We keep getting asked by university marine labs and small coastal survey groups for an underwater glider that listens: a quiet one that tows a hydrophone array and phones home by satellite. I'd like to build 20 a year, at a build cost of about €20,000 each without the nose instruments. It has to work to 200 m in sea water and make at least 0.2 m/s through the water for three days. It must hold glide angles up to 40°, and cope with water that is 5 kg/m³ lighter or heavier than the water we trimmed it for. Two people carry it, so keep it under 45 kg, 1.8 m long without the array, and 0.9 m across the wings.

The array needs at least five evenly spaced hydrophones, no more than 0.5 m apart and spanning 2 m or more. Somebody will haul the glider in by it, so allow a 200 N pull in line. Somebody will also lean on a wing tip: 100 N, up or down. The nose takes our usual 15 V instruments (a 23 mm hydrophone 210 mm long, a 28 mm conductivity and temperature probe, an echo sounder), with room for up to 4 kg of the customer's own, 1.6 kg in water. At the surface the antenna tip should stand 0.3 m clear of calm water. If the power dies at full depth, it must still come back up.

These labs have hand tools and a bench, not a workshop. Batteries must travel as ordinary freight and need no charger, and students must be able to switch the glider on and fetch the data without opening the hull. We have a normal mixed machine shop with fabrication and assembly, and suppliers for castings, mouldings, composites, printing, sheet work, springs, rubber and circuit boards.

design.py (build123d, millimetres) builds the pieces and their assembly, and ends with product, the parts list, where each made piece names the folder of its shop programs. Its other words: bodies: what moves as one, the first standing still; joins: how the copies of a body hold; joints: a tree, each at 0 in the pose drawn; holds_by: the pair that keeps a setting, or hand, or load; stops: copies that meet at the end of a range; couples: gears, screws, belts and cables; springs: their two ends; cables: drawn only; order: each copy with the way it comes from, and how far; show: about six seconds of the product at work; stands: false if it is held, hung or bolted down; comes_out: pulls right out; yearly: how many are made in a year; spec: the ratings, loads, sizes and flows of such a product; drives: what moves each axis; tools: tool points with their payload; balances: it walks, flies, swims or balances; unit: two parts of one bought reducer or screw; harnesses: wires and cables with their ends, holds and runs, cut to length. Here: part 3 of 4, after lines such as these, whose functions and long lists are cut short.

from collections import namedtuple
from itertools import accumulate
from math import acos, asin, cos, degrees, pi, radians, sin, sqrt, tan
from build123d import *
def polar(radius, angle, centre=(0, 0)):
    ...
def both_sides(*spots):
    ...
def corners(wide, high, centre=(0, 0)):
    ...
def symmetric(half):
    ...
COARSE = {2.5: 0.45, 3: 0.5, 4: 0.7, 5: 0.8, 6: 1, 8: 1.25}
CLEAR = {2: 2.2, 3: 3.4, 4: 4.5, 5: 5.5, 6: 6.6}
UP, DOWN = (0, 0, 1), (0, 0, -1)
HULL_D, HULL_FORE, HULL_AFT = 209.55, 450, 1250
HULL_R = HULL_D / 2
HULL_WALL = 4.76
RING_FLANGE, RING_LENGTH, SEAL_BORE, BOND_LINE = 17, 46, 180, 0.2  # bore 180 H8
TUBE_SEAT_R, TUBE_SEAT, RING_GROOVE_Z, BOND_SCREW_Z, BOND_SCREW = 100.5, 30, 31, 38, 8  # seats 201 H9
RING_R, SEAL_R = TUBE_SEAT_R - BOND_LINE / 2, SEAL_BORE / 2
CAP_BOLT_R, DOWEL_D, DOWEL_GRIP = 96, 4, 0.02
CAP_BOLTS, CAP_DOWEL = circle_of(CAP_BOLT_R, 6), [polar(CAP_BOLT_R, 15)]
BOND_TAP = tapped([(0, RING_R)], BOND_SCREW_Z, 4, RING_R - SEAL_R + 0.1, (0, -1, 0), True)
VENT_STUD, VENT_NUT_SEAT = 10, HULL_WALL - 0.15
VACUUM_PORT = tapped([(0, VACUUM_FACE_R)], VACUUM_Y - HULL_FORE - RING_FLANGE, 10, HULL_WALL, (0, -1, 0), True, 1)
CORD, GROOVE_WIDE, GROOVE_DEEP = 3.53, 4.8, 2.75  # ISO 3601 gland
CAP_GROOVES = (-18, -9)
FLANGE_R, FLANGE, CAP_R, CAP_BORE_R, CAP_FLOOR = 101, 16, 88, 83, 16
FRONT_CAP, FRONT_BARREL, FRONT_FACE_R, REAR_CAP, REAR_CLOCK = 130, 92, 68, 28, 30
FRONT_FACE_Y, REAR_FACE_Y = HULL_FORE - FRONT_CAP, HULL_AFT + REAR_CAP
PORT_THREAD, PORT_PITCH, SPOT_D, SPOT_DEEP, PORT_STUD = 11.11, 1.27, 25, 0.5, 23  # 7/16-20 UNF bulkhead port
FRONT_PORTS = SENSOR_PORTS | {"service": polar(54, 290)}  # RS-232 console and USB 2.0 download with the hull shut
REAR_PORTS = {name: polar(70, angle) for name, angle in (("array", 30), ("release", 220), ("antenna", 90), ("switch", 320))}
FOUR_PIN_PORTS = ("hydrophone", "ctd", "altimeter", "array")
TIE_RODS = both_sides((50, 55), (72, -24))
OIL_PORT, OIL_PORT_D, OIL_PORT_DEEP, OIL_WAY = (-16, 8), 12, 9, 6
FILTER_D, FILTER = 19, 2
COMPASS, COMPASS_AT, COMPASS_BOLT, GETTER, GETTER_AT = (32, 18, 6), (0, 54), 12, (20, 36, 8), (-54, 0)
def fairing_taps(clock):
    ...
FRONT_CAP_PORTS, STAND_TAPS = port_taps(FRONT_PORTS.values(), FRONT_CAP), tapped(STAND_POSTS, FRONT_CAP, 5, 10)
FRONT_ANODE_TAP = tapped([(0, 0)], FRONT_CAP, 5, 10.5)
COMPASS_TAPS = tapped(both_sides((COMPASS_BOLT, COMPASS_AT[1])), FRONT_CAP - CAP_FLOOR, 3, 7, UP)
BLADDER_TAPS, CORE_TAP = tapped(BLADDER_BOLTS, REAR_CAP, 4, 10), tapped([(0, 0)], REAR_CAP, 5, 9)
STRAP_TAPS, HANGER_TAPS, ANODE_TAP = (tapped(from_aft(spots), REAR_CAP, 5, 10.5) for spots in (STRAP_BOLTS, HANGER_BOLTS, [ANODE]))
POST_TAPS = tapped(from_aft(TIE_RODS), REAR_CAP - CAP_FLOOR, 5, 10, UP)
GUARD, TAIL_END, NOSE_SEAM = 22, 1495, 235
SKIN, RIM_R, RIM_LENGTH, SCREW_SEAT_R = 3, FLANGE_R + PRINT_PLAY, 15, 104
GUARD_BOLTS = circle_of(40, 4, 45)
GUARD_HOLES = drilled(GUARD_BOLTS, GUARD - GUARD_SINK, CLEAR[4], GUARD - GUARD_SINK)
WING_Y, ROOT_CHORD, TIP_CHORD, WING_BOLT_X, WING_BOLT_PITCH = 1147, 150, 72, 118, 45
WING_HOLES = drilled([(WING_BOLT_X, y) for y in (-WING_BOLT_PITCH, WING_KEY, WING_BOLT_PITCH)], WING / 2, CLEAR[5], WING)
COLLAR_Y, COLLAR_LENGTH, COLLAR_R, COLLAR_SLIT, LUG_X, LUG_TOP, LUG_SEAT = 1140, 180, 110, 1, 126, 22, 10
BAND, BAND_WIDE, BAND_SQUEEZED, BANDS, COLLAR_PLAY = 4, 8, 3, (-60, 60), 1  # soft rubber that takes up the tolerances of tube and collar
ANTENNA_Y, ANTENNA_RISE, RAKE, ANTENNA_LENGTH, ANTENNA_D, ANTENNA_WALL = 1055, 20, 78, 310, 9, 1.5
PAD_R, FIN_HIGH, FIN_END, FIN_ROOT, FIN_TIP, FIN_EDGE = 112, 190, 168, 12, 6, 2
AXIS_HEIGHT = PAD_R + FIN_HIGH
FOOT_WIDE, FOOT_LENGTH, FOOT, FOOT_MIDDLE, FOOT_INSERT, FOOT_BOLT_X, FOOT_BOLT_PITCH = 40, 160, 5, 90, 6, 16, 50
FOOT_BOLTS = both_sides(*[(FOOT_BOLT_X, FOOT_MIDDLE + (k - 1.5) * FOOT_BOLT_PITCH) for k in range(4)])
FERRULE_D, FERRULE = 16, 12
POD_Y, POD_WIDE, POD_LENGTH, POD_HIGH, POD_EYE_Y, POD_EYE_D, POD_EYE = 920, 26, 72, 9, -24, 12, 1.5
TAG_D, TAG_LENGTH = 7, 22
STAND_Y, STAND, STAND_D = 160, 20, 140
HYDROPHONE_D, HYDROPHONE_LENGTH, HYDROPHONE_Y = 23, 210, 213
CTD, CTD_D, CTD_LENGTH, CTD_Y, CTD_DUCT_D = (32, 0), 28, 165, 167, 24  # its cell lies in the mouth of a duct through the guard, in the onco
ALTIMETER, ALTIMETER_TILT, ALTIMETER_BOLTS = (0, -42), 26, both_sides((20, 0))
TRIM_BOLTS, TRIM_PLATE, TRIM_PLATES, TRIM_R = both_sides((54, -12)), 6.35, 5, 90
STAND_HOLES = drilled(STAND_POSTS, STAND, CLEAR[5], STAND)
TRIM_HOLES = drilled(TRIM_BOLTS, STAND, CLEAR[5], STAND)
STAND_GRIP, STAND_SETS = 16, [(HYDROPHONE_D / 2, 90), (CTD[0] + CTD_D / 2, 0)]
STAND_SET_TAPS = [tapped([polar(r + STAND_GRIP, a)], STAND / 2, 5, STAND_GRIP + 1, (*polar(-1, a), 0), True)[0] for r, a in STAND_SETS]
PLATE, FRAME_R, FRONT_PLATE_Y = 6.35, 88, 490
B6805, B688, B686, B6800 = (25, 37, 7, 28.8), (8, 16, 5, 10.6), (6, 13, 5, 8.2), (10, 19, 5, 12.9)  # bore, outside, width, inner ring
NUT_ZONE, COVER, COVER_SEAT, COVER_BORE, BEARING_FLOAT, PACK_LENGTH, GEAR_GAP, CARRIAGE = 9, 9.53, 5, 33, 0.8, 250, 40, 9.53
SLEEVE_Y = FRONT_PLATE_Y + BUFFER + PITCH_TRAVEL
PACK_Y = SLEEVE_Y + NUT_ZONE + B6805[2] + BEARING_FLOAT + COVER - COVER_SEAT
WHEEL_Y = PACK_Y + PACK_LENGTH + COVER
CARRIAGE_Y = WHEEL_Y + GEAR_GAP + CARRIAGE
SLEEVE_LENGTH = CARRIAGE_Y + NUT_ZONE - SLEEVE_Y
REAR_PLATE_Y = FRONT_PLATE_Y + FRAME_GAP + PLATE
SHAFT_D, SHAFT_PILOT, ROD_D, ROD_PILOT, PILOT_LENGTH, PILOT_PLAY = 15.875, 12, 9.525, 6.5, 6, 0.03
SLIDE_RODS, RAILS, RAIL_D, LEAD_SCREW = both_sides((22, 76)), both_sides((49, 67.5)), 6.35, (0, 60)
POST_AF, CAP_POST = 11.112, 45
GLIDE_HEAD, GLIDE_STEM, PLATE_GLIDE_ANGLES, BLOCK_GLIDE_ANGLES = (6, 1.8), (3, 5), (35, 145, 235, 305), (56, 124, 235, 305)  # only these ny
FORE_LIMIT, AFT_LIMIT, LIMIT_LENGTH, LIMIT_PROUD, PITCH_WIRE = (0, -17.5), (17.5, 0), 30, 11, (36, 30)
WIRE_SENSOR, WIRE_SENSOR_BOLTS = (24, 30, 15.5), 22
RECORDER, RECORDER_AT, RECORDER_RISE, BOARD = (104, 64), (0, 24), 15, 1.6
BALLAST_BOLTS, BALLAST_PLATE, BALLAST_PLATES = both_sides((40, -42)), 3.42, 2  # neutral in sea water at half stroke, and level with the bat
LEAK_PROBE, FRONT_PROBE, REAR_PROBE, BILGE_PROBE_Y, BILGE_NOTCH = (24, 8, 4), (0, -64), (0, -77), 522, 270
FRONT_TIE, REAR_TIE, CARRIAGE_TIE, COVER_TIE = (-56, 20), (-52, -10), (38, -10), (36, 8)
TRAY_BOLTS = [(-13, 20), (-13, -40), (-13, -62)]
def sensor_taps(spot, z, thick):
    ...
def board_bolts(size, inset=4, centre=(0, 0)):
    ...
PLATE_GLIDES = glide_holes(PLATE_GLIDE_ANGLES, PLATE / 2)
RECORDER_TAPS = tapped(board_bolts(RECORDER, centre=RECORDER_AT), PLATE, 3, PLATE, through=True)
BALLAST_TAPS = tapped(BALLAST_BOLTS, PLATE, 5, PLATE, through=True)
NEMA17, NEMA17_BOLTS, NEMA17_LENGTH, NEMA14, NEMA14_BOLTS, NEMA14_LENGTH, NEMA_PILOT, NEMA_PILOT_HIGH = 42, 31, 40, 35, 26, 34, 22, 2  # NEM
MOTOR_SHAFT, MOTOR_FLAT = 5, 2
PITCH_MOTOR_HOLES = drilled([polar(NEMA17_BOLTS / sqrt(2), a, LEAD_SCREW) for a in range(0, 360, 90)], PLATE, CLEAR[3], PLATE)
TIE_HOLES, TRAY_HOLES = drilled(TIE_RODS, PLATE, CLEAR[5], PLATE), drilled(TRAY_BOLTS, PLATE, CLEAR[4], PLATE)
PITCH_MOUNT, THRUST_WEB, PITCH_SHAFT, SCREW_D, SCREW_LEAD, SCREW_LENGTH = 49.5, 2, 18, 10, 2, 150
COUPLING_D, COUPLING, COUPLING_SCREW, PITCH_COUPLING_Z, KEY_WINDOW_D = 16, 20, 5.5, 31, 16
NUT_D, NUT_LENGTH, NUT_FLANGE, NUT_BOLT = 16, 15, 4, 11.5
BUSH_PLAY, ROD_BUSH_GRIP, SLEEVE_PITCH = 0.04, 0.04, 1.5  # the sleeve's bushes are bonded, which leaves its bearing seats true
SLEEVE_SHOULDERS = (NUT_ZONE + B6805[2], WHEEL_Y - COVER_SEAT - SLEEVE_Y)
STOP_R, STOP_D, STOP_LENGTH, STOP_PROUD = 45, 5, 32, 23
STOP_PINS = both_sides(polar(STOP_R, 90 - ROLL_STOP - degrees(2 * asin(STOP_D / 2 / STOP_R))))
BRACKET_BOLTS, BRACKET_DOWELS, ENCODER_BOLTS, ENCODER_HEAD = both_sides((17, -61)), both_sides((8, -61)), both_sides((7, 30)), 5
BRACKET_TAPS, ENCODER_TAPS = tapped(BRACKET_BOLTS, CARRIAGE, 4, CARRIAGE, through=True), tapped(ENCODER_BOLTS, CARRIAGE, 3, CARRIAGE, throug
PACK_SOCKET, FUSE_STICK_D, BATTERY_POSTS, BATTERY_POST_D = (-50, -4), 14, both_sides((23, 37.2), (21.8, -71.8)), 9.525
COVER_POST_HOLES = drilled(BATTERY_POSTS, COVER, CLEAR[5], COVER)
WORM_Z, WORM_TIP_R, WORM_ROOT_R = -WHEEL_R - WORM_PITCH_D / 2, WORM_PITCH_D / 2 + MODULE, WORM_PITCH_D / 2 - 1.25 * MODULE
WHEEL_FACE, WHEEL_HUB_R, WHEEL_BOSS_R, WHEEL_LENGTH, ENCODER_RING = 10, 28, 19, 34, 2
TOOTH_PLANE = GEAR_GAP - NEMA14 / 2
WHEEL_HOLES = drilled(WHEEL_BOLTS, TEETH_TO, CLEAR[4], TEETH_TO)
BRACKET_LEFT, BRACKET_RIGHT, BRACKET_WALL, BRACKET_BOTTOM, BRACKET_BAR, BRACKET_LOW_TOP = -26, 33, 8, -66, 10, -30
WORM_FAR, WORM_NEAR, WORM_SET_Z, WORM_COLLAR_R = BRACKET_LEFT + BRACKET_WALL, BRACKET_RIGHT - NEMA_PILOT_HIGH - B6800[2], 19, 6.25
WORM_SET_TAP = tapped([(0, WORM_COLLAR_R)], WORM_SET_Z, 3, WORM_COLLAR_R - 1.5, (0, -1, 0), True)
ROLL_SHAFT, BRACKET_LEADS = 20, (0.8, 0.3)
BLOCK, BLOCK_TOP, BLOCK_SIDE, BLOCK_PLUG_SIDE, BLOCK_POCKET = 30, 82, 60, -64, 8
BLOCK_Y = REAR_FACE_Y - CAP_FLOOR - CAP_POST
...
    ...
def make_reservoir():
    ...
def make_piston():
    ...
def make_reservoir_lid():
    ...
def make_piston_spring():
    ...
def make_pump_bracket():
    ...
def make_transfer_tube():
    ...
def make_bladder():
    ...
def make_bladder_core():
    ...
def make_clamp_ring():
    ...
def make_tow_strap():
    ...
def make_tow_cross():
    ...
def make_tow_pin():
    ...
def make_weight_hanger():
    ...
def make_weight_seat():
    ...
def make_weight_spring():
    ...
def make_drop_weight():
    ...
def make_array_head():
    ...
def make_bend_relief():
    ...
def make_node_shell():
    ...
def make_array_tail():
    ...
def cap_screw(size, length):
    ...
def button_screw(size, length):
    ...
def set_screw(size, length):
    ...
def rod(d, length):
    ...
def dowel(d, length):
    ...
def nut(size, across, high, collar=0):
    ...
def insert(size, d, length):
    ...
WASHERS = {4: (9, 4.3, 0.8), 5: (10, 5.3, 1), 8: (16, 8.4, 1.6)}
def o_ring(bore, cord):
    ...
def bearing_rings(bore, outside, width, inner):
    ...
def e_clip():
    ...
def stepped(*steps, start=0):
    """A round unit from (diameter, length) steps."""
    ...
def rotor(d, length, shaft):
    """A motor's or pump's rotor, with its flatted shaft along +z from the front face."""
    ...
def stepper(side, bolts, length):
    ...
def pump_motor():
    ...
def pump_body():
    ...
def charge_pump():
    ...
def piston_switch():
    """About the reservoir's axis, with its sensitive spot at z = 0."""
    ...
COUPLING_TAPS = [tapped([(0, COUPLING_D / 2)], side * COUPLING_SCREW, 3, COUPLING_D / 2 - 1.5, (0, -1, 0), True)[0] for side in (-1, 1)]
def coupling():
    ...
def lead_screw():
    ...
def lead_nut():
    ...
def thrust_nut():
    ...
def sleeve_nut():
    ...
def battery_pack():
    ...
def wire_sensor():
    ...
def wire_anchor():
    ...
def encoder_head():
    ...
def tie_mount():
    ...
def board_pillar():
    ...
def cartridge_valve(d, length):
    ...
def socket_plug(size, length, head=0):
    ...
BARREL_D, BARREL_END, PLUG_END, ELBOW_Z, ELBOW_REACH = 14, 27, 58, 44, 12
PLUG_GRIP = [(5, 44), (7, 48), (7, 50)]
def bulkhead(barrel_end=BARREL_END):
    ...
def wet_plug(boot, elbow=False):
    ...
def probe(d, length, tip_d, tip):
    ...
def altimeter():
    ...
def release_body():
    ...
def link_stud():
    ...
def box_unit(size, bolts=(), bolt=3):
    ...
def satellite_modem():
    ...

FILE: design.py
def oil_filter():
    return turned([(FILTER_D / 2, -FILTER), (FILTER_D / 2, 0)], [(FILTER_D / 2 - 1.5, -FILTER), (FILTER_D / 2 - 1.5, -0.4), (0, -0.4)])


def glide():
    (head_d, head), (stem_d, stem) = GLIDE_HEAD, GLIDE_STEM
    return turned(stepped((stem_d + 0.2, stem), (head_d, head - 1), start=-stem) + [(head_d / 2 - 1.5, head)])  # over its ribs


def node_hydrophone():
    d, length = CAPSULE
    with BuildPart() as capsule:
        with Locations((0, 0, CAPSULE_GAP + d / 2)):
            Cylinder(d / 2, length, rotation=(0, 90, 0))
        fillet(capsule.edges().filter_by(GeomType.CIRCLE), 1)
        with BuildLine(Plane.XZ):  # a lead from each end
            FilletPolyline(*symmetric([(CAPSULE_LEAD, 0), (CAPSULE_LEAD, CAPSULE_GAP + d / 2)]), radius=1)
        with BuildSketch(), Locations((CAPSULE_LEAD, 0)):
            Circle(0.3)
        sweep()
    return capsule.part


def clamp_band(d):
    """Drawn as tightened, sunk into what it holds."""
    return plain_tube(d + HOSE_BAND[1], d - HOSE_BAND[1], HOSE_BAND[0])


HOSE_STRAIGHT = NODE_SPIGOT + 2
HOSE_BEND_R = (HOSE_LENGTH - 2 * HOSE_STRAIGHT) / radians(HOSE_TURN)


def along_hose(share):
    return Pos(HOSE_BEND_R, 0, HOSE_STRAIGHT) * Rot(0, share * HOSE_TURN, 0) * Pos(-HOSE_BEND_R, 0, 0)


def array_hose():
    with BuildPart() as hose:
        add(plain_tube(HOSE_D, HOSE_BORE, HOSE_STRAIGHT))
        revolve(hose.faces().sort_by(Axis.Z)[-1], Axis((HOSE_BEND_R, 0, HOSE_STRAIGHT), (0, 1, 0)), HOSE_TURN)
        add(along_hose(1) * plain_tube(HOSE_D, HOSE_BORE, HOSE_STRAIGHT))
    return hose.part


def antenna_element():
    with BuildPart() as element:
        add(ANTENNA_AXIS * turned(stepped((FERRULE_D, FERRULE), (ANTENNA_D - 2 * ANTENNA_WALL - BOND_LINE, ANTENNA_LENGTH - 20), start=-FERRULE)))
        Box(8, 8, ANTENNA_RISE - FERRULE + 3, align=(Align.CENTER, Align.MAX, Align.MIN))
    return element.part


# Places
FORWARD, AFTWARD, RIGHT, LEFT = (0, -1, 0), (0, 1, 0), (1, 0, 0), (-1, 0, 0)
FLIP, HALF_TURN = Rot(0, 180, 0), Rot(0, 0, 180)


def point(y, spot=(0, 0)):
    return (spot[0], y, AXIS_HEIGHT + spot[1])


def facing(y, spot, z_dir, x_dir):
    return Plane(point(y, spot), x_dir=x_dir, z_dir=z_dir).location


def fore(y, spot=(0, 0)):
    return facing(y, spot, FORWARD, RIGHT)


def aft(y, spot=(0, 0)):
    return facing(y, spot, AFTWARD, LEFT)


def on(place, spots, z=0, turn=Location()):
    return [place * Pos(*spot, z) * turn for spot in spots]


def mouths(place, holes, lift=0):
    return [place * Plane(hole.at, z_dir=-Vector(hole.along)).offset(lift).location for hole in holes]


def up(z):
    return Pos(0, 0, z)


AT_FRONT_CAP, AT_REAR_CAP, AT_TUBE, AT_GUARD, AT_STAND = fore(HULL_FORE), aft(HULL_AFT), aft(HULL_FORE + RING_FLANGE), fore(GUARD), fore(STAND_Y)
AT_RINGS = [cap * Rot(0, 0, clock) * Rot(180, 0, 0) for cap, clock in ((AT_FRONT_CAP, 0), (AT_REAR_CAP, REAR_CLOCK))]
AT_PORT = {name: fore(FRONT_FACE_Y + SPOT_DEEP, spot) for name, spot in FRONT_PORTS.items()} | {name: aft(REAR_FACE_Y - SPOT_DEEP, spot) for name, spot in REAR_PORTS.items()}
AT_FRONT_PLATE, AT_REAR_PLATE, AT_CARRIAGE, AT_BRACKET, AT_WHEEL = fore(FRONT_PLATE_Y), fore(REAR_PLATE_Y), fore(CARRIAGE_Y), fore(CARRIAGE_Y - CARRIAGE), aft(WHEEL_Y)
AT_FRAME_ENDS, AT_COVERS = [AT_FRONT_PLATE * up(PLATE), aft(REAR_PLATE_Y)], [fore(PACK_Y), aft(PACK_Y + PACK_LENGTH)]
AT_SLEEVE, AT_PITCH = aft(SLEEVE_Y), aft(REAR_PLATE_Y, LEAD_SCREW) * Rot(0, 0, 45)
AT_SLEEVE_BEARINGS = [AT_SLEEVE * up(NUT_ZONE), AT_SLEEVE * up(SLEEVE_SHOULDERS[1])]
AT_WORM = facing(WHEEL_Y + TOOTH_PLANE, (0, WORM_Z), RIGHT, DOWN)
AT_BLOCK, AT_TANK, AT_PISTON, AT_LID, AT_PUMP = fore(BLOCK_Y), fore(TANK_Y, TANK), fore(TANK_Y - PISTON_GAP, TANK), fore(LID_Y), fore(BLOCK_Y - BLOCK - PUMP_LENGTH, PUMP)
AT_PITCH_MOTOR, AT_ROLL_MOTOR, AT_PUMP_MOTOR = AT_PITCH * up(PITCH_MOUNT) * FLIP, AT_WORM * up(BRACKET_RIGHT) * FLIP, AT_PUMP * up(BELL) * FLIP
AT_COUPLINGS = [AT_PITCH * up(PITCH_COUPLING_Z), AT_PUMP * up(PUMP_COUPLING_Z)]
AT_TRANSFER = fore(BLOCK_Y + CAP_POST + TRANSFER_END, OIL_PORT)
AT_WIRE_SENSORS = [aft(REAR_PLATE_Y, PITCH_WIRE), fore(LID_Y - PLATE, OIL_WIRE)]
AT_LIMITS = [fore(FRONT_PLATE_Y + LIMIT_PROUD, FORE_LIMIT), aft(REAR_PLATE_Y - PLATE - LIMIT_PROUD, AFT_LIMIT)]
AT_PISTON_SWITCHES = [AT_PISTON * up(MAGNET_Z + travel) * Rot(0, 0, angle) for travel, angle in zip((SWITCH_EARLY, OIL_STROKE - SWITCH_EARLY), SWITCH_ANGLES)]
AT_VALVES, AT_CHARGE_PUMP = [aft(BLOCK_Y, spot) for spot in CAVITIES], aft(BLOCK_Y, CHARGE_PUMP)
AT_PROBES = [aft(FRONT_FACE_Y + CAP_FLOOR, FRONT_PROBE), fore(REAR_FACE_Y - CAP_FLOOR, REAR_PROBE), facing(BILGE_PROBE_Y, (0, HULL_WALL - HULL_R + BOND_LINE / 2), UP, FORWARD)]
AT_TIES = [fore(PACK_Y - COVER, COVER_TIE), aft(FRONT_PLATE_Y, FRONT_TIE), aft(CARRIAGE_Y, CARRIAGE_TIE) * HALF_TURN, fore(REAR_PLATE_Y - PLATE, REAR_TIE) * HALF_TURN]
AT_TRAY = facing(REAR_PLATE_Y, (-TRAY / 2, 0), RIGHT, AFTWARD)
AT_CARD = {name: facing(REAR_PLATE_Y + TRAY_MIDDLE, (card.side * (STANDOFF - TRAY / 2), card.z), (card.side, 0, 0), (0, card.side, 0)) for name, card in CARDS.items()}
AT_RECORDER = fore(FRONT_PLATE_Y - PLATE - RECORDER_RISE, RECORDER_AT)
AT_MODEM, AT_CAP_FLOOR = AT_CARD["Radio"] * Pos(*MODEM_AT, BOARD + MODEM_RISE), aft(FRONT_FACE_Y + CAP_FLOOR)
AT_WINGS = [Pos(point(WING_Y)), Pos(point(WING_Y)) * FLIP]
AT_ANTENNA, AT_KEEL = Pos(point(ANTENNA_Y, (0, PAD_R))), Pos(point(ANTENNA_Y, (0, -PAD_R))) * FLIP
AT_WING_BOLTS = on(AT_WINGS[0], both_sides(*[hole.at[:2] for hole in WING_HOLES]))
AT_ANODES = mouths(AT_REAR_CAP, ANODE_TAP) + mouths(AT_FRONT_CAP, FRONT_ANODE_TAP)
AT_RELEASE = Pos(point(REAR_FACE_Y + WEIGHT_AT, (0, HANGER_TOP)))
AT_HEAD = aft(TOW_Y + CROSS_REACH) * Rot(0, ARRAY_YAW, 0)
AT_TOW_PINS = [facing(TOW_Y, (-STRAP_END_X - STRAP / 2, 0), RIGHT, DOWN), mouths(AT_HEAD, HEAD_HOLES)[0] * FLIP]
NODE_STEP = up(NODE_BAND / 2) * along_hose(1) * up(HOSE_STRAIGHT + NODE_BAND / 2)
*AT_NODES, AT_ARRAY_END = accumulate([NODE_STEP] * NODES, lambda place, step: place * step, initial=AT_HEAD * up(HEAD_END + RELIEF_LENGTH + NODE_BAND / 2))
AT_NODE_BOARDS = [node * Plane((0, -(BOARD + BOND_LINE) / 2, 0), x_dir=UP, z_dir=(0, 1, 0)).location for node in AT_NODES]
AT_TAIL, AT_LINK_STUD = AT_ARRAY_END * up(-NODE_BAND / 2), AT_RELEASE * up(LINK_SHOULDER)
AT_HOSE_BANDS = [node * turn * up(NODE_BAND / 2 + HOSE_BAND_IN) for node in AT_NODES for turn in (FLIP, Location())] + [AT_TAIL * FLIP * up(HOSE_BAND_IN)]
STUD, STUD_IN, LONG_STUD, TRIM_SCREW, BALLAST_SCREW, LINK_LENGTH = 20, 8.5, 95, 60, 12, 24


def each(places, piece):
    return [place * piece for place in places]


if __name__ == "__main__":
    sleeve_rings, thrust_rings, far_rings, near_rings = (bearing_rings(*size) for size in (B6805, B688, B686, B6800))
    assembly = Compound(children=[
        AT_TUBE * make_hull_tube(),  # Hull tube-1
        *each(AT_RINGS, make_end_ring()),  # End ring
        *each([ring * up(RING_GROOVE_Z) for ring in AT_RINGS], o_ring(195, CORD)),  # Ring O-ring
        *each([mouths(ring, BOND_TAP, TUBE_SEAT_R - RING_R - BOND_SCREW)[0] * FLIP for ring in AT_RINGS], set_screw(4, BOND_SCREW)),  # Bonding screw
        *each([ring * Pos(*CAP_DOWEL[0], -5) for ring in AT_RINGS], dowel(DOWEL_D, 12)),  # Cap dowel
        AT_FRONT_CAP * make_front_cap(),  # Front cap-1
        AT_REAR_CAP * make_rear_cap(),  # Rear cap-1
        *each([cap * up(z) for cap in (AT_FRONT_CAP, AT_REAR_CAP) for z in CAP_GROOVES], o_ring(174, CORD)),  # Cap O-ring
        *each(on(AT_FRONT_CAP, CAP_BOLTS, FLANGE) + on(AT_REAR_CAP * Rot(0, 0, REAR_CLOCK), CAP_BOLTS, FLANGE), cap_screw(5, 25)),  # Cap screw
        *each(mouths(AT_TUBE, VACUUM_PORT), socket_plug(10, VENT_STUD, 5)),  # Vacuum plug
        *each([place * FLIP for place in mouths(AT_TUBE, VACUUM_PORT, -VENT_NUT_SEAT)], nut(10, 16, 5)),  # Vent nut
        *each([AT_PORT[name] for name in FOUR_PIN_PORTS], bulkhead()),  # Bulkhead connector
        AT_PORT["release"] * bulkhead(),  # Release bulkhead-1
        AT_PORT["antenna"] * bulkhead(),  # Antenna bulkhead-1
        AT_PORT["switch"] * bulkhead(),  # Switch bulkhead-1
        AT_PORT["service"] * bulkhead(),  # Service bulkhead-1
        AT_PORT["depth"] * bulkhead(14),  # Depth sensor-1
        *each([place * up(SMALL_GROOVE_DEEP / 2) for place in [*AT_PORT.values(), *mouths(AT_TUBE, VACUUM_PORT)]], o_ring(12.5, SMALL_CORD)),  # Port O-ring
        *each([place * up(SPOT_DEEP - CAP_FLOOR) * FLIP for place in AT_PORT.values()], nut(PORT_THREAD, 14, 5)),  # Port nut
        *each([AT_PORT[name] for name in FOUR_PIN_PORTS], wet_plug([(4, PLUG_END)])),  # Wet plug
        AT_PORT["release"] * wet_plug([(4, PLUG_END)]),  # Release plug-1
        AT_PORT["antenna"] * wet_plug([(7, ELBOW_Z + 5), (5, ELBOW_Z + 7)], elbow=True),  # Antenna plug-1
        AT_PORT["switch"] * wet_plug(PLUG_GRIP),  # Shorting plug-1
        AT_PORT["service"] * wet_plug(PLUG_GRIP),  # Dummy plug-1
        AT_CAP_FLOOR * Pos(COMPASS_AT) * box_unit(COMPASS, both_sides((COMPASS_BOLT, 0))),  # Compass-1
        *each(mouths(AT_FRONT_CAP, COMPASS_TAPS, COMPASS[2]), cap_screw(3, 12)),  # Compass screw
        AT_CAP_FLOOR * Pos(GETTER_AT) * box_unit(GETTER),  # Hydrogen catalyst-1
        AT_FRONT_CAP * make_nose_fairing(),  # Nose fairing-1
        AT_REAR_CAP * make_tail_fairing(),  # Tail fairing-1
        *each(mouths(AT_FRONT_CAP, fairing_taps(0), SCREW_SEAT_R - FLANGE_R) + mouths(AT_REAR_CAP, fairing_taps(REAR_CLOCK), SCREW_SEAT_R - FLANGE_R), button_screw(5, 12)),  # Fairing screw
        AT_GUARD * make_nose_guard(),  # Nose guard-1
        *each(on(AT_GUARD, GUARD_BOLTS), insert(4, 5, 8)),  # Guard insert
        *each(mouths(AT_GUARD, GUARD_HOLES), cap_screw(4, 20)),  # Guard screw
        *each([Pos(point(COLLAR_Y)), Pos(point(COLLAR_Y)) * FLIP], make_collar_half()),  # Collar half
        *each([aft(COLLAR_Y + y - BAND_WIDE / 2) for y in BANDS], plain_tube(HULL_D + 2 * BAND, HULL_D + BOND_LINE, BAND_WIDE)),  # Collar band
        *each(AT_WINGS, make_wing()),  # Wing
        *each([place * turn * up(LUG_SEAT) for turn in (Location(), FLIP) for place in AT_WING_BOLTS], plain_tube(*WASHERS[5])),  # Wing washer
        *each([place * up(LUG_SEAT + 1) for place in AT_WING_BOLTS], cap_screw(5, 30)),  # Wing screw
        *each([place * FLIP * up(LUG_SEAT + 1) for place in AT_WING_BOLTS], nut(5, 8, 4.7, 1.5)),  # Wing lug nut
        AT_ANTENNA * make_antenna_socket(),  # Antenna socket-1
        AT_ANTENNA * ANTENNA_AXIS.location * make_antenna_tube(),  # Antenna tube-1
        AT_ANTENNA * ANTENNA_AXIS.location * up(ANTENNA_LENGTH) * make_antenna_tip(),  # Antenna tip-1
        AT_ANTENNA * antenna_element(),  # Antenna element-1
        *each(on(AT_ANTENNA, FOOT_BOLTS), insert(3, 4, FOOT_INSERT)),  # Antenna insert
        *each(on(AT_ANTENNA, FOOT_BOLTS, FOOT), button_screw(3, 10)),  # Antenna screw
        AT_KEEL * make_keel_fin(),  # Keel fin-1
        *each(on(AT_KEEL, FOOT_BOLTS), insert(3, 4, FOOT_INSERT)),  # Keel insert
        *each(on(AT_KEEL, FOOT_BOLTS, FOOT), button_screw(3, 10)),  # Keel screw
        Pos(point(POD_Y, (0, HULL_R))) * make_tag_pod(),  # Tag pod-1
        aft(POD_Y - TAG_LENGTH / 2, (0, HULL_R + TAG_D / 2 + 0.05)) * dowel(TAG_D, TAG_LENGTH),  # Locator tag-1
        AT_STAND * make_sensor_stand(),  # Sensor stand-1
        *each(mouths(AT_FRONT_CAP, STAND_TAPS), make_stand_post()),  # Stand post
        *each(mouths(AT_FRONT_CAP, STAND_TAPS, STUD - STUD_IN) + mouths(AT_REAR_CAP, CORE_TAP, STUD - STUD_IN), rod(5, STUD)),  # Cap stud
        *each(mouths(AT_STAND, STAND_HOLES), cap_screw(5, 30)),  # Stand screw
        *each(mouths(AT_STAND, STAND_SET_TAPS, 10 - STAND_GRIP), set_screw(5, 10)),  # Probe set screw
        fore(HYDROPHONE_Y) * probe(HYDROPHONE_D, HYDROPHONE_LENGTH, 21, 45),  # Nose hydrophone-1
        fore(CTD_Y, CTD) * probe(CTD_D, CTD_LENGTH, 16, 45),  # CTD probe-1
        fore(STAND_Y - STAND, ALTIMETER) * altimeter(),  # Altimeter-1
        *each(on(aft(STAND_Y, ALTIMETER), ALTIMETER_BOLTS), cap_screw(4, 30)),  # Altimeter screw
        *each([fore(STAND_Y + (k + 1) * TRIM_PLATE) for k in range(TRIM_PLATES)], make_trim_weight()),  # Trim weight
        *each(mouths(AT_STAND, TRIM_HOLES), cap_screw(5, TRIM_SCREW)),  # Trim screw
        *each(on(aft(STAND_Y), TRIM_BOLTS, TRIM_PLATES * TRIM_PLATE), nut(5, 8, 4.7, 1.5)),  # Trim nut
        AT_FRONT_PLATE * make_front_plate(),  # Front plate-1
        AT_REAR_PLATE * make_rear_plate(),  # Rear plate-1
        *each(mouths(AT_FRONT_PLATE, PLATE_GLIDES) + mouths(AT_REAR_PLATE, PLATE_GLIDES) + mouths(AT_BLOCK, BLOCK_GLIDES), glide()),  # Glide
        aft(FRONT_PLATE_Y - PILOT_LENGTH) * make_main_shaft(),  # Main shaft-1
        *each(AT_FRAME_ENDS, plain_tube(*WASHERS[8])),  # Shaft washer
        *each([end * up(WASHERS[8][2]) for end in AT_FRAME_ENDS], cap_screw(8, 16)),  # Shaft screw
        *each(on(aft(FRONT_PLATE_Y - PILOT_LENGTH), SLIDE_RODS), make_slide_rod()),  # Slide rod
        *each([place for end in AT_FRAME_ENDS for place in on(end, SLIDE_RODS)], plain_tube(*WASHERS[4])),  # Rod washer
        *each([place for end in AT_FRAME_ENDS for place in on(end, SLIDE_RODS, WASHERS[4][2])], cap_screw(4, 12)),  # Rod screw
        *each(on(aft(FRONT_PLATE_Y), RAILS), make_harness_rail()),  # Harness rail
        *each([place for end in AT_FRAME_ENDS for place in on(end, RAILS)], button_screw(3, 12)),  # Rail screw
        *each([aft(FRONT_PLATE_Y), fore(REAR_PLATE_Y - PLATE)], make_buffer()),  # Buffer
        *each([AT_FRAME_ENDS[0] * up(k * BALLAST_PLATE) for k in range(BALLAST_PLATES)], make_ballast_plate()),  # Ballast plate
        *each(mouths(AT_FRONT_PLATE, BALLAST_TAPS, BALLAST_PLATES * BALLAST_PLATE), cap_screw(5, BALLAST_SCREW)),  # Ballast screw
        *each(on(aft(REAR_PLATE_Y), TIE_RODS), make_tie_rod()),  # Tie rod
        *each(mouths(AT_REAR_PLATE, TIE_HOLES), cap_screw(5, 16)),  # Tie screw
        *each(on(aft(BLOCK_Y), TIE_RODS), make_cap_post()),  # Cap post
        *each(mouths(AT_REAR_CAP, POST_TAPS, LONG_STUD - STUD_IN), rod(5, LONG_STUD)),  # Block stud
        *each(AT_TIES, tie_mount()),  # Tie mount
        *each([place * up(2) for place in AT_TIES], button_screw(3, 8)),  # Tie mount screw
        AT_PITCH * make_pitch_mount(),  # Pitch mount-1
        *each([AT_PITCH, AT_PITCH * up(B688[2])], thrust_rings[0]),  # Thrust bearing inner
        *each([AT_PITCH, AT_PITCH * up(B688[2])], thrust_rings[1]),  # Thrust bearing outer
        AT_PITCH * lead_screw(),  # Lead screw-1
        AT_PITCH * up(2 * B688[2]) * thrust_nut(),  # Thrust nut-1
        *each(AT_COUPLINGS, coupling()),  # Coupling
        *each([place for at in AT_COUPLINGS for place in mouths(at, COUPLING_TAPS, MOTOR_FLAT + 5 - COUPLING_D / 2)], set_screw(3, 5)),  # Coupling set screw
        AT_PITCH_MOTOR * stepper(NEMA17, NEMA17_BOLTS, NEMA17_LENGTH),  # Pitch motor-1

        AT_PITCH_MOTOR * rotor(NEMA17 / 2, NEMA17_LENGTH, PITCH_SHAFT),  # Pitch rotor-1
        *each(mouths(AT_REAR_PLATE, PITCH_MOTOR_HOLES), cap_screw(3, 60)),  # Pitch motor screw
        aft(CARRIAGE_Y, LEAD_SCREW) * lead_nut(),  # Lead nut-1
        *each(on(aft(CARRIAGE_Y, LEAD_SCREW), both_sides((NUT_BOLT, 0)), NUT_FLANGE), cap_screw(3, 12)),  # Lead nut screw
        *each(AT_WIRE_SENSORS, wire_sensor()),  # Travel sensor
        *each([place for at in AT_WIRE_SENSORS for place in mouths(at, sensor_taps((0, 0), WIRE_SENSOR[2], 1))], cap_screw(3, 20)),  # Travel sensor screw
        *each([aft(CARRIAGE_Y, PITCH_WIRE)] + mouths(AT_PISTON, PISTON_TAP), wire_anchor()),  # Wire anchor
        *each(AT_LIMITS, dowel(8, LIMIT_LENGTH)),  # Limit sensor
        *each([fore(FRONT_PLATE_Y - PLATE, FORE_LIMIT), aft(REAR_PLATE_Y, AFT_LIMIT)], nut(8, 13, 4)),  # Limit nut
        AT_SLEEVE * make_sleeve(),  # Sleeve-1
        *each([AT_SLEEVE, AT_SLEEVE * up(SLEEVE_LENGTH) * FLIP], make_sleeve_bush()),  # Sleeve bush
        *each(AT_SLEEVE_BEARINGS, sleeve_rings[0]),  # Roll bearing inner
        *each(AT_SLEEVE_BEARINGS, sleeve_rings[1]),  # Roll bearing outer
        *each([fore(SLEEVE_Y + NUT_ZONE), aft(CARRIAGE_Y)], sleeve_nut()),  # Sleeve nut
        AT_BRACKET * make_spacer(),  # Spacer-1
        AT_CARRIAGE * make_carriage(),  # Carriage-1
        *each(on(AT_CARRIAGE, SLIDE_RODS), make_rod_bush()),  # Rod bush
        *each(on(AT_BRACKET, STOP_PINS, STOP_PROUD - STOP_LENGTH) + on(AT_WHEEL, [(0, STOP_R)], STOP_PROUD - STOP_LENGTH), dowel(STOP_D, STOP_LENGTH)),  # Stop pin
        fore(PACK_Y + PACK_LENGTH) * battery_pack(),  # Battery pack-1
        *each(AT_COVERS, make_battery_cover()),  # Battery cover
        *each(on(aft(PACK_Y), BATTERY_POSTS), make_battery_post()),  # Battery post
        *each([place for cover in AT_COVERS for place in mouths(cover, COVER_POST_HOLES)], button_screw(5, 20)),  # Battery screw
        AT_WHEEL * make_worm_wheel(),  # Worm wheel-1
        *each(mouths(AT_WHEEL, WHEEL_HOLES), cap_screw(4, 35)),  # Wheel screw
        AT_WHEEL * up(WHEEL_LENGTH - ENCODER_RING) * plain_tube(46, 2 * WHEEL_BOSS_R + 0.05, ENCODER_RING),  # Encoder ring-1
        AT_BRACKET * encoder_head(),  # Encoder head-1
        *each(mouths(AT_CARRIAGE, ENCODER_TAPS, ENCODER_HEAD), cap_screw(3, 12)),  # Encoder screw
        AT_WORM * make_worm(),  # Worm-1
        *each(mouths(AT_WORM, WORM_SET_TAP, MOTOR_FLAT + 4 - WORM_COLLAR_R), set_screw(3, 4)),  # Worm set screw
        AT_WORM * up(WORM_FAR - B686[2]) * far_rings[0],  # Worm end bearing inner-1
        AT_WORM * up(WORM_FAR - B686[2]) * far_rings[1],  # Worm end bearing outer-1
        AT_WORM * up(WORM_NEAR) * near_rings[0],  # Worm neck bearing inner-1
        AT_WORM * up(WORM_NEAR) * near_rings[1],  # Worm neck bearing outer-1
        AT_BRACKET * make_worm_bracket(),  # Worm bracket-1
        *each(on(AT_BRACKET, BRACKET_DOWELS, -6), dowel(DOWEL_D, 12)),  # Bracket dowel
        *each(mouths(AT_CARRIAGE, BRACKET_TAPS, NEMA14), cap_screw(4, 45)),  # Bracket screw
        AT_ROLL_MOTOR * stepper(NEMA14, NEMA14_BOLTS, NEMA14_LENGTH),  # Roll motor-1
        AT_ROLL_MOTOR * rotor(NEMA14 / 2, NEMA14_LENGTH, ROLL_SHAFT),  # Roll rotor-1
        *each(on(AT_ROLL_MOTOR, corners(NEMA14_BOLTS, NEMA14_BOLTS), BRACKET_WALL), cap_screw(3, 12)),  # Roll motor screw
        AT_BLOCK * make_valve_block(),  # Valve block-1
        *each(mouths(AT_BLOCK, GALLERY_MOUTHS), socket_plug(G18, PLUG_LENGTH)),  # Gallery plug
        Pos(point(BLOCK_Y - GALLERY_Z, CHECK_SEAT)) * plain_tube(GALLERY_D, 3, CHECK_LENGTH),  # Check valve-1
        *each([fore(TANK_Y, SUCTION), aft(REAR_FACE_Y, OIL_PORT)], oil_filter()),  # Oil filter
        AT_VALVES[0] * cartridge_valve(16.5, 36),  # Return valve-1
        AT_VALVES[1] * cartridge_valve(13, 24),  # Relief valve-1
        *each([valve * up(-SMALL_GROOVE_DEEP / 2) for valve in AT_VALVES], o_ring(12.5, SMALL_CORD)),  # Valve O-ring
        *each([valve * up(-NOSE_SEAL_Z) for valve in AT_VALVES], o_ring(5.5, SMALL_CORD)),  # Valve nose O-ring
        AT_CHARGE_PUMP * charge_pump(),  # Charge pump-1
        *each(on(AT_CHARGE_PUMP, corners(*CHARGE_BOLTS), CHARGE_BODY[2]), cap_screw(3, 20)),  # Charge pump screw
        AT_PUMP * pump_body(),  # Pump-1
        AT_PUMP * rotor(20, PUMP_LENGTH, PUMP_SHAFT),  # Pump shaft-1
        *each(on(AT_BLOCK, PUMP_PORTS, BLOCK + SMALL_GROOVE_DEEP / 2) + on(AT_BLOCK, CHARGE_PORTS, -SMALL_GROOVE_DEEP / 2), o_ring(6.5, SMALL_CORD)),  # Pump O-ring
        AT_PUMP * make_pump_bracket(),  # Pump bracket-1
        *each(mouths(AT_PUMP, BELL_HOLES), cap_screw(4, 80)),  # Pump screw
        AT_PUMP_MOTOR * pump_motor(),  # Pump motor-1
        AT_PUMP_MOTOR * rotor(24, PUMP_MOTOR_LENGTH, PUMP_MOTOR_SHAFT),  # Pump rotor-1
        *each(on(AT_PUMP_MOTOR, PUMP_MOTOR_BOLTS, BELL_FLOOR), cap_screw(3, 8)),  # Pump motor screw
        AT_TANK * make_reservoir(),  # Reservoir-1
        AT_TANK * up(SMALL_GROOVE_Z) * o_ring(123.5, SMALL_CORD),  # Reservoir O-ring-1
        AT_PISTON * make_piston(),  # Piston-1
        AT_PISTON * up(PISTON_SEAL_Z) * o_ring(111, CORD),  # Piston O-ring-1
        AT_PISTON * up(PISTON_SEAL_Z - SLIPPER_WIDE / 2) * plain_tube(TANK_BORE, TANK_BORE - 2 * SLIPPER, SLIPPER_WIDE),  # Piston seal-1
        AT_PISTON * up(GUIDE_Z - GUIDE_WIDE / 2 + 0.05) * plain_tube(TANK_BORE - 0.06, 2 * (PISTON_R - GUIDE_DEEP), GUIDE_WIDE - 0.1),  # Guide strip-1
        AT_PISTON * up(MAGNET_Z - MAGNET_WIDE / 2) * plain_tube(2 * (MAGNET_R + MAGNET), 2 * MAGNET_R, MAGNET_WIDE),  # Piston magnet-1
        *each(AT_PISTON_SWITCHES, piston_switch()),  # Piston switch
        AT_PISTON * up(PISTON_CROWN) * make_piston_spring(),  # Piston spring-1
        AT_LID * make_reservoir_lid(),  # Reservoir lid-1
        *each(mouths(AT_BLOCK, TANK_TAPS, TANK_ROD_LENGTH - TANK_ROD_IN), rod(4, TANK_ROD_LENGTH)),  # Reservoir rod
        *each(on(AT_LID, TANK_RODS, PLATE), nut(4, 7, 3.2, 1.8)),  # Reservoir nut
        AT_TRANSFER * make_transfer_tube(),  # Transfer tube-1
        *each([AT_TRANSFER * up(z) for z in TRANSFER_GROOVES], o_ring(9.5, SMALL_CORD)),  # Transfer O-ring
        aft(REAR_FACE_Y) * make_bladder(),  # Bladder-1
        aft(REAR_FACE_Y) * make_bladder_core(),  # Bladder core-1
        fore(REAR_FACE_Y) * insert(5, *CORE_INSERT),  # Core insert-1
        aft(REAR_FACE_Y) * make_clamp_ring(),  # Clamp ring-1
        *each(mouths(AT_REAR_CAP, BLADDER_TAPS, CLAMP_HIGH), cap_screw(4, 16)),  # Bladder screw
        AT_TRAY * make_tray(),  # Tray-1
        *each([aft(REAR_PLATE_Y + TRAY, spot) for spot in TRAY_BOLTS], turned(stepped((CLINCH_D, 0.9), (7.9, 2), start=-0.9), [(2, -0.9), (2, 2)])),  # Tray nut
        *each(mouths(AT_REAR_PLATE, TRAY_HOLES), cap_screw(4, 12)),  # Tray screw
        *each([AT_TRAY * (Pos(*spot, 0) if side > 0 else Pos(*spot, TRAY) * FLIP) for spot, side in TRAY_STANDOFFS], plain_tube(STANDOFF_D, 3, STANDOFF)),  # Standoff
        AT_CARD["Control"] * make_control_board(),  # Control board-1
        AT_CARD["Radio"] * make_radio_board(),  # Radio board-1
        AT_MODEM * satellite_modem(),  # Satellite modem-1
        *each(on(AT_MODEM, MODEM_BOLTS, -MODEM_RISE), plain_tube(4, CLEAR[2], MODEM_RISE)),  # Modem spacer
        *each(on(AT_MODEM, MODEM_BOLTS, MODEM[2]), cap_screw(2, 16)),  # Modem screw
        *each(on(AT_MODEM, MODEM_BOLTS, -MODEM_RISE - BOARD, FLIP), nut(2, 4, 1.6)),  # Modem nut
        AT_CARD["Drive"] * make_drive_board(),  # Drive board-1
        AT_CARD["Power"] * make_power_board(),  # Power board-1
        AT_RECORDER * make_recorder_board(),  # Recorder board-1
        *each(mouths(AT_FRONT_PLATE, RECORDER_TAPS), board_pillar()),  # Recorder pillar
        *each([place for name, card in CARDS.items() for place in on(AT_CARD[name], board_bolts(card.size, card.inset), BOARD)] + on(AT_RECORDER, board_bolts(RECORDER), BOARD), button_screw(3, 6)),  # Board screw
        *each(AT_PROBES, box_unit(LEAK_PROBE)),  # Leak probe
        *each([Pos(point(REAR_FACE_Y)), Pos(point(REAR_FACE_Y)) * FLIP], make_tow_strap()),  # Tow strap
        *each(mouths(AT_REAR_CAP, STRAP_TAPS, STRAP) + mouths(AT_REAR_CAP, HANGER_TAPS, HANGER), cap_screw(5, 12)),  # Tail screw
        *each(AT_ANODES, plain_tube(22, CLEAR[5], 16)),  # Anode
        *each([place * up(16) for place in AT_ANODES], cap_screw(5, 25)),  # Anode screw
        facing(REAR_FACE_Y, (0, 0), LEFT, UP) * make_weight_hanger(),  # Weight hanger-1
        AT_RELEASE * release_body(),  # Release-1
        AT_RELEASE * FLIP * up(HANGER) * make_weight_seat(),  # Weight seat-1
        *each(on(AT_RELEASE * FLIP, RELEASE_BOLTS, HANGER + SEAT), cap_screw(3, 12)),  # Release screw
        AT_RELEASE * up(LINK_POTTED - RELEASE_NOSE[1]) * rod(LINK_D, LINK_LENGTH),  # Burn link-1
        AT_LINK_STUD * link_stud(),  # Link stud-1
        AT_RELEASE * up(WEIGHT_TOP) * make_drop_weight(),  # Drop weight-1
        AT_LINK_STUD * make_weight_spring(),  # Weight spring-1
        AT_LINK_STUD * FLIP * plain_tube(*WEIGHT_WASHER),  # Weight washer-1
        AT_LINK_STUD * FLIP * up(WEIGHT_WASHER[2]) * nut(6, 10, 5.2, 1.8),  # Weight nut-1
        Pos(point(TOW_Y)) * make_tow_cross(),  # Tow cross-1
        *each(AT_TOW_PINS, make_tow_pin()),  # Tow pin
        *each([mouths(Pos(point(TOW_Y)), holes, -(holes[1].depth + TOW_STOP) / 2)[1] for holes in (CROSS_PITCH_HOLES, CROSS_YAW_HOLES)], dowel(TOW_STOP_D, TOW_STOP)),  # Tow stop
        *each([pin * up(PIN_GRIP + 0.05) for pin in AT_TOW_PINS], e_clip()),  # Tow clip
        AT_HEAD * make_array_head(),  # Array head-1
        mouths(AT_HEAD, CABLE_WAY, -1.5)[0] * FLIP * plain_tube(HEAD_CABLE_WAY - 0.05, TOW_CABLE_D + 0.2, HEAD_FLOOR - HEAD_FACE),  # Cable potting-1
        AT_HEAD * Pos(-HEAD_PIN / 2, 0, HEAD_PIN_Z) * Rot(0, 90, 0) * dowel(ROPE_PIN_D, HEAD_PIN),  # Head pin-1
        AT_HEAD * up(HEAD_END) * make_bend_relief(),  # Bend relief-1
        AT_HEAD * up(HEAD_END + HOSE_BAND_IN) * clamp_band(2 * HEAD_R),  # Head band-1
        *each([node * turn for node in AT_NODES for turn in (HALF_TURN, Location())], make_node_shell()),  # Node shell
        *each(AT_NODE_BOARDS, make_node_board()),  # Node board
        *each([board * FLIP for board in AT_NODE_BOARDS], node_hydrophone()),  # Node hydrophone
        *each([board * Pos(z, x, (BOARD + BOND_LINE) / 2 - 4) for board in AT_NODE_BOARDS for x, z in NODE_PINS], dowel(2, 8)),  # Node pin
        *each([node * up(NODE_BAND / 2) for node in AT_NODES], array_hose()),  # Array hose
        *each(AT_HOSE_BANDS, clamp_band(HOSE_D)),  # Hose band
        AT_TAIL * make_array_tail(),  # Array tail-1
        AT_TAIL * Pos(-TAIL_PIN / 2, 0, TAIL_PIN_Z) * Rot(0, 90, 0) * dowel(ROPE_PIN_D, TAIL_PIN),  # Tail pin-1
        AT_TAIL * up(END_PLUG) * plain_tube(*WASHERS[5]),  # Fill washer-1
        AT_TAIL * up(END_PLUG + WASHERS[5][2]) * button_screw(5, 8),  # Fill screw-1
    ])


# The product
def copies(name, last=1, first=1):
    return [f"{name}-{k}" for k in range(first, last + 1)]


def ones(*names):
    return [f"{name}-1" for name in names]


def made(material, finish, *names):
    return {name: {"folder": name.lower().replace(" ", "_"), "material": material, "finish": finish} for name in names}


def standard(size, *names, **more):
    return {name: {"bought": size, **more} for name in names}


def thread(male, d, start, end, pitch=None):
    start, end = ((0, 0, p) if isinstance(p, (int, float)) else p for p in (start, end))
    return {"male": male, "d": d, "pitch": pitch or COARSE[d], "from": start, "to": end}


def threads_at(spots, d, depth):
    return [thread(False, d, (*spot, 0), (*spot, depth)) for spot in spots]


def unit(what, material, finish, grams, *threads):
    return {"bought": what, "material": material, "finish": finish, "grams": grams} | ({"threads": list(threads)} if threads else {})


def put(names, way, travel):
    return {"put": [names] if isinstance(names, str) else names, "from": way, "travel": travel}


def group(name, *steps):
    return {"group": name, "steps": [{"put": [steps[0]]}, *steps[1:]]}


def joined(how, base, names):
    return [[name, base, how] for name in names]


def heading(place, way=UP):
    return tuple((place * Pos(way)).position - place.position)


def glide_steps(first, angles):
    return [put(f"Glide-{k}", heading(AT_BLOCK, polar(1, angle)), 15) for k, angle in enumerate(angles, first)]


ALUMINIUM, STAINLESS, ACETAL = "aluminium 6061-T6", "stainless steel 316", "acetal (POM)"
A4, NITRILE = {"material": STAINLESS, "finish": "stainless steel"}, {"material": "rubber NBR"}
PITCH_MOTOR, ROLL_MOTOR = "stepper motor NEMA 17, 0.4 N m, 1.2 A", "stepper motor NEMA 14, 0.18 N m, 0.8 A"
PUMP_MOTOR, OIL_PUMP = "DC motor 35 mm, 15 V 60 W, 206 rpm/V", "axial piston micro pump 0.1 mL/rev, manifold ports"
SCREW_SET, BURN_RELEASE = "self-locking lead screw Tr10x2 with machined end and bronze flange nut", "electrolytic burn-wire release, potted, for 150 N, with its own cathodes and a spring-hard 0.6 link in a keyed, insulating M6 stud"
PORT_STUD_THREAD, BARREL_THREAD = thread(True, PORT_THREAD, 0, -PORT_STUD, PORT_PITCH), thread(False, BARREL_D, 14, BARREL_END, 1.5)

PIECES = {
    **made(ALUMINIUM, "#7a757b aluminium", "Hull tube", "End ring"),
    **made(ALUMINIUM, "#303236 aluminium", "Front cap", "Rear cap", "Stand post", "Clamp ring", "Reservoir", "Piston"),
    **made("PVC", "#303236 plastic", "Array head", "Array tail"),
    **made(ALUMINIUM, "aluminium", "Front plate", "Rear plate", "Harness rail", "Tie rod", "Cap post", "Pitch mount", "Sleeve", "Spacer", "Carriage", "Battery cover",
           "Battery post", "Worm bracket", "Valve block", "Pump bracket", "Reservoir lid", "Transfer tube"),
    **made("aluminium 5052-H32", "aluminium", "Tray"),
    **made("PA12", "#f7dc00 paint", "Nose fairing", "Tail fairing"),
    **made("PA12", "#7a757b paint", "Collar half"),
    **made("PA12", "black plastic", "Antenna socket", "Keel fin", "Antenna tip", "Tag pod"),
    **made("PA12", "#d8d8d4 paint", "Node shell"),
    **made("PA12", "white plastic", "Bladder core"),
    **made("phenolic laminate", "#24252c plastic", "Wing", "Antenna tube"),
    **made(ACETAL, "white plastic", "Nose guard", "Sensor stand", "Tow cross", "Weight seat"),
    **made(STAINLESS, "stainless steel", "Tow strap", "Tow pin", "Weight hanger", "Weight spring", "Trim weight", "Ballast plate"),
    **made("stainless steel 303", "stainless steel", "Main shaft", "Slide rod"),
    **made("mild steel S235", "zinc steel", "Drop weight"),
    **made("alloy steel 42CrMo4", "blackened steel", "Worm"),
    **made("phosphor bronze", "bronze", "Worm wheel", "Sleeve bush", "Rod bush"),
    **made("stainless steel 304", "stainless steel", "Piston spring"),
    **made("rubber NBR", "black rubber", "Bladder", "Buffer"),
    **made("rubber CR", "black rubber", "Bend relief"),
    **made("FR4", "green plastic", "Control board", "Radio board", "Drive board", "Power board", "Recorder board", "Node board"),
    **standard("ISO4762 M2x16", "Modem screw"),
    **standard("ISO4762 M3x8", "Pump motor screw"),
    **standard("ISO4762 M3x12", "Roll motor screw", "Lead nut screw", "Encoder screw"),
    **standard("ISO4762 M3x12", "Compass screw", "Release screw", **A4),
    **standard("ISO4762 M3x20", "Travel sensor screw", "Charge pump screw"),
    **standard("ISO4762 M3x60", "Pitch motor screw"),
    **standard("ISO4762 M4x12", "Rod screw", "Tray screw"),
    **standard("ISO4762 M4x16", "Bladder screw", **A4),
    **standard("ISO4762 M4x20", "Guard screw", **A4),
    **standard("ISO4762 M4x30", "Altimeter screw", **A4),
    **standard("ISO4762 M4x35", "Wheel screw"),
    **standard("ISO4762 M4x45", "Bracket screw"),
    **standard("ISO4762 M4x80", "Pump screw"),
    **standard("ISO4762 M5x12", "Tail screw", **A4),
    **standard("ISO4762 M5x16", "Tie screw"),
    **standard("ISO4762 M5x25", "Cap screw", "Anode screw", **A4),
    **standard("ISO4762 M5x30", "Wing screw", "Stand screw", **A4),
    **standard(f"ISO4762 M5x{TRIM_SCREW}", "Trim screw", **A4),
    **standard(f"ISO4762 M5x{BALLAST_SCREW}", "Ballast screw"),
    **standard("ISO4762 M8x16", "Shaft screw"),
    **standard("ISO7380 M3x6", "Board screw"),
    **standard("ISO7380 M3x8", "Tie mount screw"),
    **standard("ISO7380 M3x10", "Antenna screw", "Keel screw", **A4),
    **standard("ISO7380 M3x12", "Rail screw"),
    **standard("ISO7380 M5x12", "Fairing screw", **A4),
    **standard("ISO7380 M5x20", "Battery screw"),
    **standard("ISO4026 M3x4", "Worm set screw"),
    **standard("ISO4026 M3x5", "Coupling set screw"),
    **standard(f"ISO4026 M4x{BOND_SCREW}", "Bonding screw"),
    **standard("ISO4026 M5x10", "Probe set screw", **A4),
    **standard(f"ROD M5x{STUD}", "Cap stud", **A4),
    **standard(f"ROD M5x{LONG_STUD}", "Block stud"),
    **standard(f"ROD M4x{TANK_ROD_LENGTH}", "Reservoir rod"),
    **standard("ISO4035 M10x1", "Vent nut", **A4),
    **standard("ISO7040 M5", "Wing lug nut", "Trim nut", **A4),
    **standard("ISO7040 M6", "Weight nut", **A4),
    **standard("ISO10511 M4", "Reservoir nut", **A4),
    **standard("ISO4032 M2", "Modem nut"),
    **standard("ISO4035 M8x1", "Limit nut"),
    **standard("ISO7089 M4", "Rod washer"),
    **standard("ISO7089 M5", "Wing washer", **A4),
    **standard("ISO7089 M8", "Shaft washer"),
    **standard("ISO2338 2x8", "Node pin", **A4),
    **standard("ISO2338 4x12", "Cap dowel", "Bracket dowel", **A4),
    **standard(f"ISO2338 {STOP_D}x{STOP_LENGTH}", "Stop pin"),
    **standard(f"ISO2338 {ROPE_PIN_D}x{HEAD_PIN}", "Head pin", **A4),
    **standard(f"ISO2338 {ROPE_PIN_D}x{TAIL_PIN}", "Tail pin", **A4),
    **standard("ISO7380 M5x8", "Fill screw", **A4),
    **standard("NYLON M5", "Fill washer"),
    **standard("DIN6799 5", "Tow clip", **A4),
    **standard("INSERT M4x8", "Guard insert"),
    **standard(f"INSERT M3x{FOOT_INSERT}", "Antenna insert", "Keel insert"),
    **standard(f"INSERT M5x{CORE_INSERT[1]}", "Core insert"),
    **standard("CLINCH M4", "Tray nut"),
    **standard("STANDOFF M3x8", "Standoff"),
    **standard("BEARING 6805", "Roll bearing inner", "Roll bearing outer"),
    **standard("BEARING 688", "Thrust bearing inner", "Thrust bearing outer"),
    **standard("BEARING 686", "Worm end bearing inner", "Worm end bearing outer"),
    **standard("BEARING 6800", "Worm neck bearing inner", "Worm neck bearing outer"),
    **standard("ORING 171x3.53", "Cap O-ring", **NITRILE),  # AS568-261, stretched 2% in its groove
    **standard("ORING 190.09x3.53", "Ring O-ring", **NITRILE),  # AS568-264
    **standard("ORING 110.72x3.53", "Piston O-ring", **NITRILE),  # AS568-245
    **standard("ORING 123x1.5", "Reservoir O-ring", **NITRILE),
    **standard("ORING 12.5x1.5", "Port O-ring", "Valve O-ring", **NITRILE),
    **standard("ORING 9.5x1.5", "Transfer O-ring", **NITRILE),
    **standard("ORING 6.5x1.5", "Pump O-ring", **NITRILE),
    **standard("ORING 5.5x1.5", "Valve nose O-ring", **NITRILE),
    "Vacuum plug": unit("pressure relief valve M10x1, opens outward at 0.1 bar, with vacuum port, hard anodised", ALUMINIUM, "aluminium", 6, thread(True, 10, 0, -VENT_STUD, 1)),
    **{name: unit(f"wet-mate bulkhead connector 7/16-20 UNF, {kind}", STAINLESS, "stainless steel", 45, PORT_STUD_THREAD, BARREL_THREAD | {"male": True})
       for name, kind in (("Bulkhead connector", "4 pins, with leads"), ("Release bulkhead", "2 pins, with leads"), ("Switch bulkhead", "5 sockets 10 A, with leads"),
                          ("Antenna bulkhead", "coaxial 50 ohm to 3 GHz, with RG178 tail"), ("Service bulkhead", "6 sockets, with twisted leads"))},
    "Depth sensor": unit("pressure sensor 30 bar, I2C, 7/16-20 UNF", STAINLESS, "stainless steel", 35, PORT_STUD_THREAD),
    "Port nut": unit("jam nut 7/16-20 UNF", STAINLESS, "stainless steel", 3, thread(False, PORT_THREAD, 0, 5, PORT_PITCH)),
    "Wet plug": unit("wet-mate cable plug, 4 pins, with locking sleeve", ACETAL, "black plastic", 15, BARREL_THREAD),
    "Release plug": unit("wet-mate cable plug, 2 pins, with locking sleeve", ACETAL, "black plastic", 15, BARREL_THREAD),
    "Antenna plug": unit("wet-mate coaxial angle plug 50 ohm, with locking sleeve", ACETAL, "black plastic", 16, BARREL_THREAD),
    "Shorting plug": unit("wet-mate shorting plug, 5 pins 10 A, two links: main switch and arming of the release", ACETAL, "red plastic", 14, BARREL_THREAD),
    "Dummy plug": unit("wet-mate dummy plug, 6 pins, with locking sleeve", ACETAL, "black plastic", 14, BARREL_THREAD),
    "Antenna element": unit("L-band sleeve dipole for Iridium and GPS at the tip of a rigid feed, with lead", STAINLESS, "stainless steel", 45),

    "Satellite modem": unit("Iridium 9603 transceiver, 5 V, with its 20-way board socket", ALUMINIUM, "steel", 11.4),
    "Modem spacer": unit(f"spacer 4 x {CLEAR[2]} x {MODEM_RISE}", "brass C360", "brass", 0.3),
    "Compass": unit("three-axis compass module, I2C, 3.3 V, potted, with lead", "resin", "black plastic", 6),
    "Hydrogen catalyst": unit("self-adhesive palladium catalyst pack for battery housings", "ABS", "grey plastic", 8),
    "Glide": unit("push-in glide 6 x 1.8, with a ribbed stem for a 3 mm hole", "PA6", "white plastic", 0.1),
    "Locator tag": unit("self-contained acoustic tag 69 kHz, 7 x 22", "PVC", "black plastic", 2),
    "Nose hydrophone": unit("digital hydrophone 23 x 210, 15 V 2.2 W", STAINLESS, "black plastic", 190),
    "CTD probe": unit("conductivity, temperature and depth probe, 15 V 0.3 W", STAINLESS, "stainless steel", 210),
    "Altimeter": unit("echo sounder 200 kHz on a 26 degree foot, 15 V 1 W", ACETAL, "black plastic", 130, *threads_at(ALTIMETER_BOLTS, 4, 12)),
    "Tie mount": unit("screw-down cable tie mount", "PA6", "white plastic", 0.5),
    "Lead screw": unit(SCREW_SET, "steel C45", "steel", 85, thread(True, B688[0], 2 * B688[2], 2 * B688[2] + 9, 1)),
    "Lead nut": unit(SCREW_SET, "phosphor bronze", "bronze", 30),
    "Thrust nut": unit("bearing lock nut M8x1", "steel C45", "blackened steel", 4, thread(False, B688[0], 0, 8, 1)),
    "Sleeve nut": unit("self-locking slotted nut M25x1.5", "steel C45", "blackened steel", 25, thread(False, B6805[0], 0, 7, SLEEVE_PITCH)),
    "Coupling": unit("jaw coupling 16 x 20 with plastic insert, bores 5", ALUMINIUM, "aluminium", 9,
                     *[thread(False, 3, hole.at, (0, MOTOR_SHAFT / 2, hole.at[2])) for hole in COUPLING_TAPS]),
    "Pitch motor": unit(PITCH_MOTOR, "mild steel S235", "black paint", 225, *threads_at(corners(NEMA17_BOLTS, NEMA17_BOLTS), 3, -5.5)),
    "Pitch rotor": unit(PITCH_MOTOR, "steel C45", "steel", 55),
    "Roll motor": unit(ROLL_MOTOR, "mild steel S235", "black paint", 140, *threads_at(corners(NEMA14_BOLTS, NEMA14_BOLTS), 3, -5.5)),
    "Roll rotor": unit(ROLL_MOTOR, "steel C45", "steel", 30),
    "Pump motor": unit(PUMP_MOTOR, "mild steel S235", "black paint", 230, *threads_at(PUMP_MOTOR_BOLTS, 3, -5)),
    "Pump rotor": unit(PUMP_MOTOR, "steel C45", "steel", 90),
    "Pump": unit(OIL_PUMP, "steel C45", "steel", 230),
    "Pump shaft": unit(OIL_PUMP, "steel C45", "steel", 50),
    "Charge pump": unit("self-priming micro gear pump unit, 8 to 16 V 4 W, 0.5 L/min, with 1.5 bar bypass, manifold ports", ALUMINIUM, "aluminium", 60),
    "Piston magnet": unit(f"flexible bonded NdFeB magnet strip {MAGNET_WIDE} x {MAGNET}, cut from the roll", "rubber NBR", "black rubber", 22),
    "Piston switch": unit("magnetic cylinder switch, NPN, 10 to 30 V, with lead", "PA6", "black plastic", 2),
    "Gallery plug": unit("taper plug DIN 906 R1/8 with sealant coat", STAINLESS, "stainless steel", 3, thread(True, G18, 0, -PLUG_LENGTH, G18_PITCH)),
    "Guide strip": unit("piston guide strip 9.6 x 1.55, cut from the roll", "PTFE", "brown plastic", 12) | {"flexible": True},
    "Piston seal": unit(f"piston slipper ring {TANK_BORE} x {SLIPPER_WIDE} x {SLIPPER}", "PTFE", "brown plastic", 4.7) | {"flexible": True},
    "Oil filter": unit(f"rimmed filter disc {FILTER_D} x {FILTER}, woven mesh 40 um", STAINLESS, "stainless steel", 1.5),
    "Check valve": unit("insert check valve 7 mm", STAINLESS, "stainless steel", 3),
    "Return valve": unit("solenoid cartridge valve M12x1, normally closed, 5 V 4 W", STAINLESS, "stainless steel", 60, thread(True, CAVITY_THREAD, 0, -8, 1)),
    "Relief valve": unit("cartridge relief valve M12x1, 35 bar", STAINLESS, "stainless steel", 35, thread(True, CAVITY_THREAD, 0, -8, 1)),
    "Travel sensor": unit("draw-wire potentiometer 150 mm, 10 k", "PBT-GF30", "blue plastic", 18),
    "Wire anchor": unit("draw-wire end stud M3", "brass C360", "brass", 1, thread(True, 3, 0, -5)),
    "Limit sensor": unit("inductive proximity sensor M8x1, NPN, 4 mm on steel, 10 to 30 V", STAINLESS, "stainless steel", 9, thread(True, 8, 0, LIMIT_LENGTH - 6, 1)),
    "Encoder ring": unit("magnetic code ring 46 x 38 x 2", "stainless steel 430", "dark grey paint", 10),
    "Encoder head": unit("off-axis absolute encoder head, PWM, 3.3 V", "PBT-GF30", "black plastic", 4),
    "Battery pack": unit("battery pack 15 V 60 Ah, 10S4P alkaline D cells, with fuse, diodes, XT30 socket and end pads", "PVC", "blue plastic", 5900),
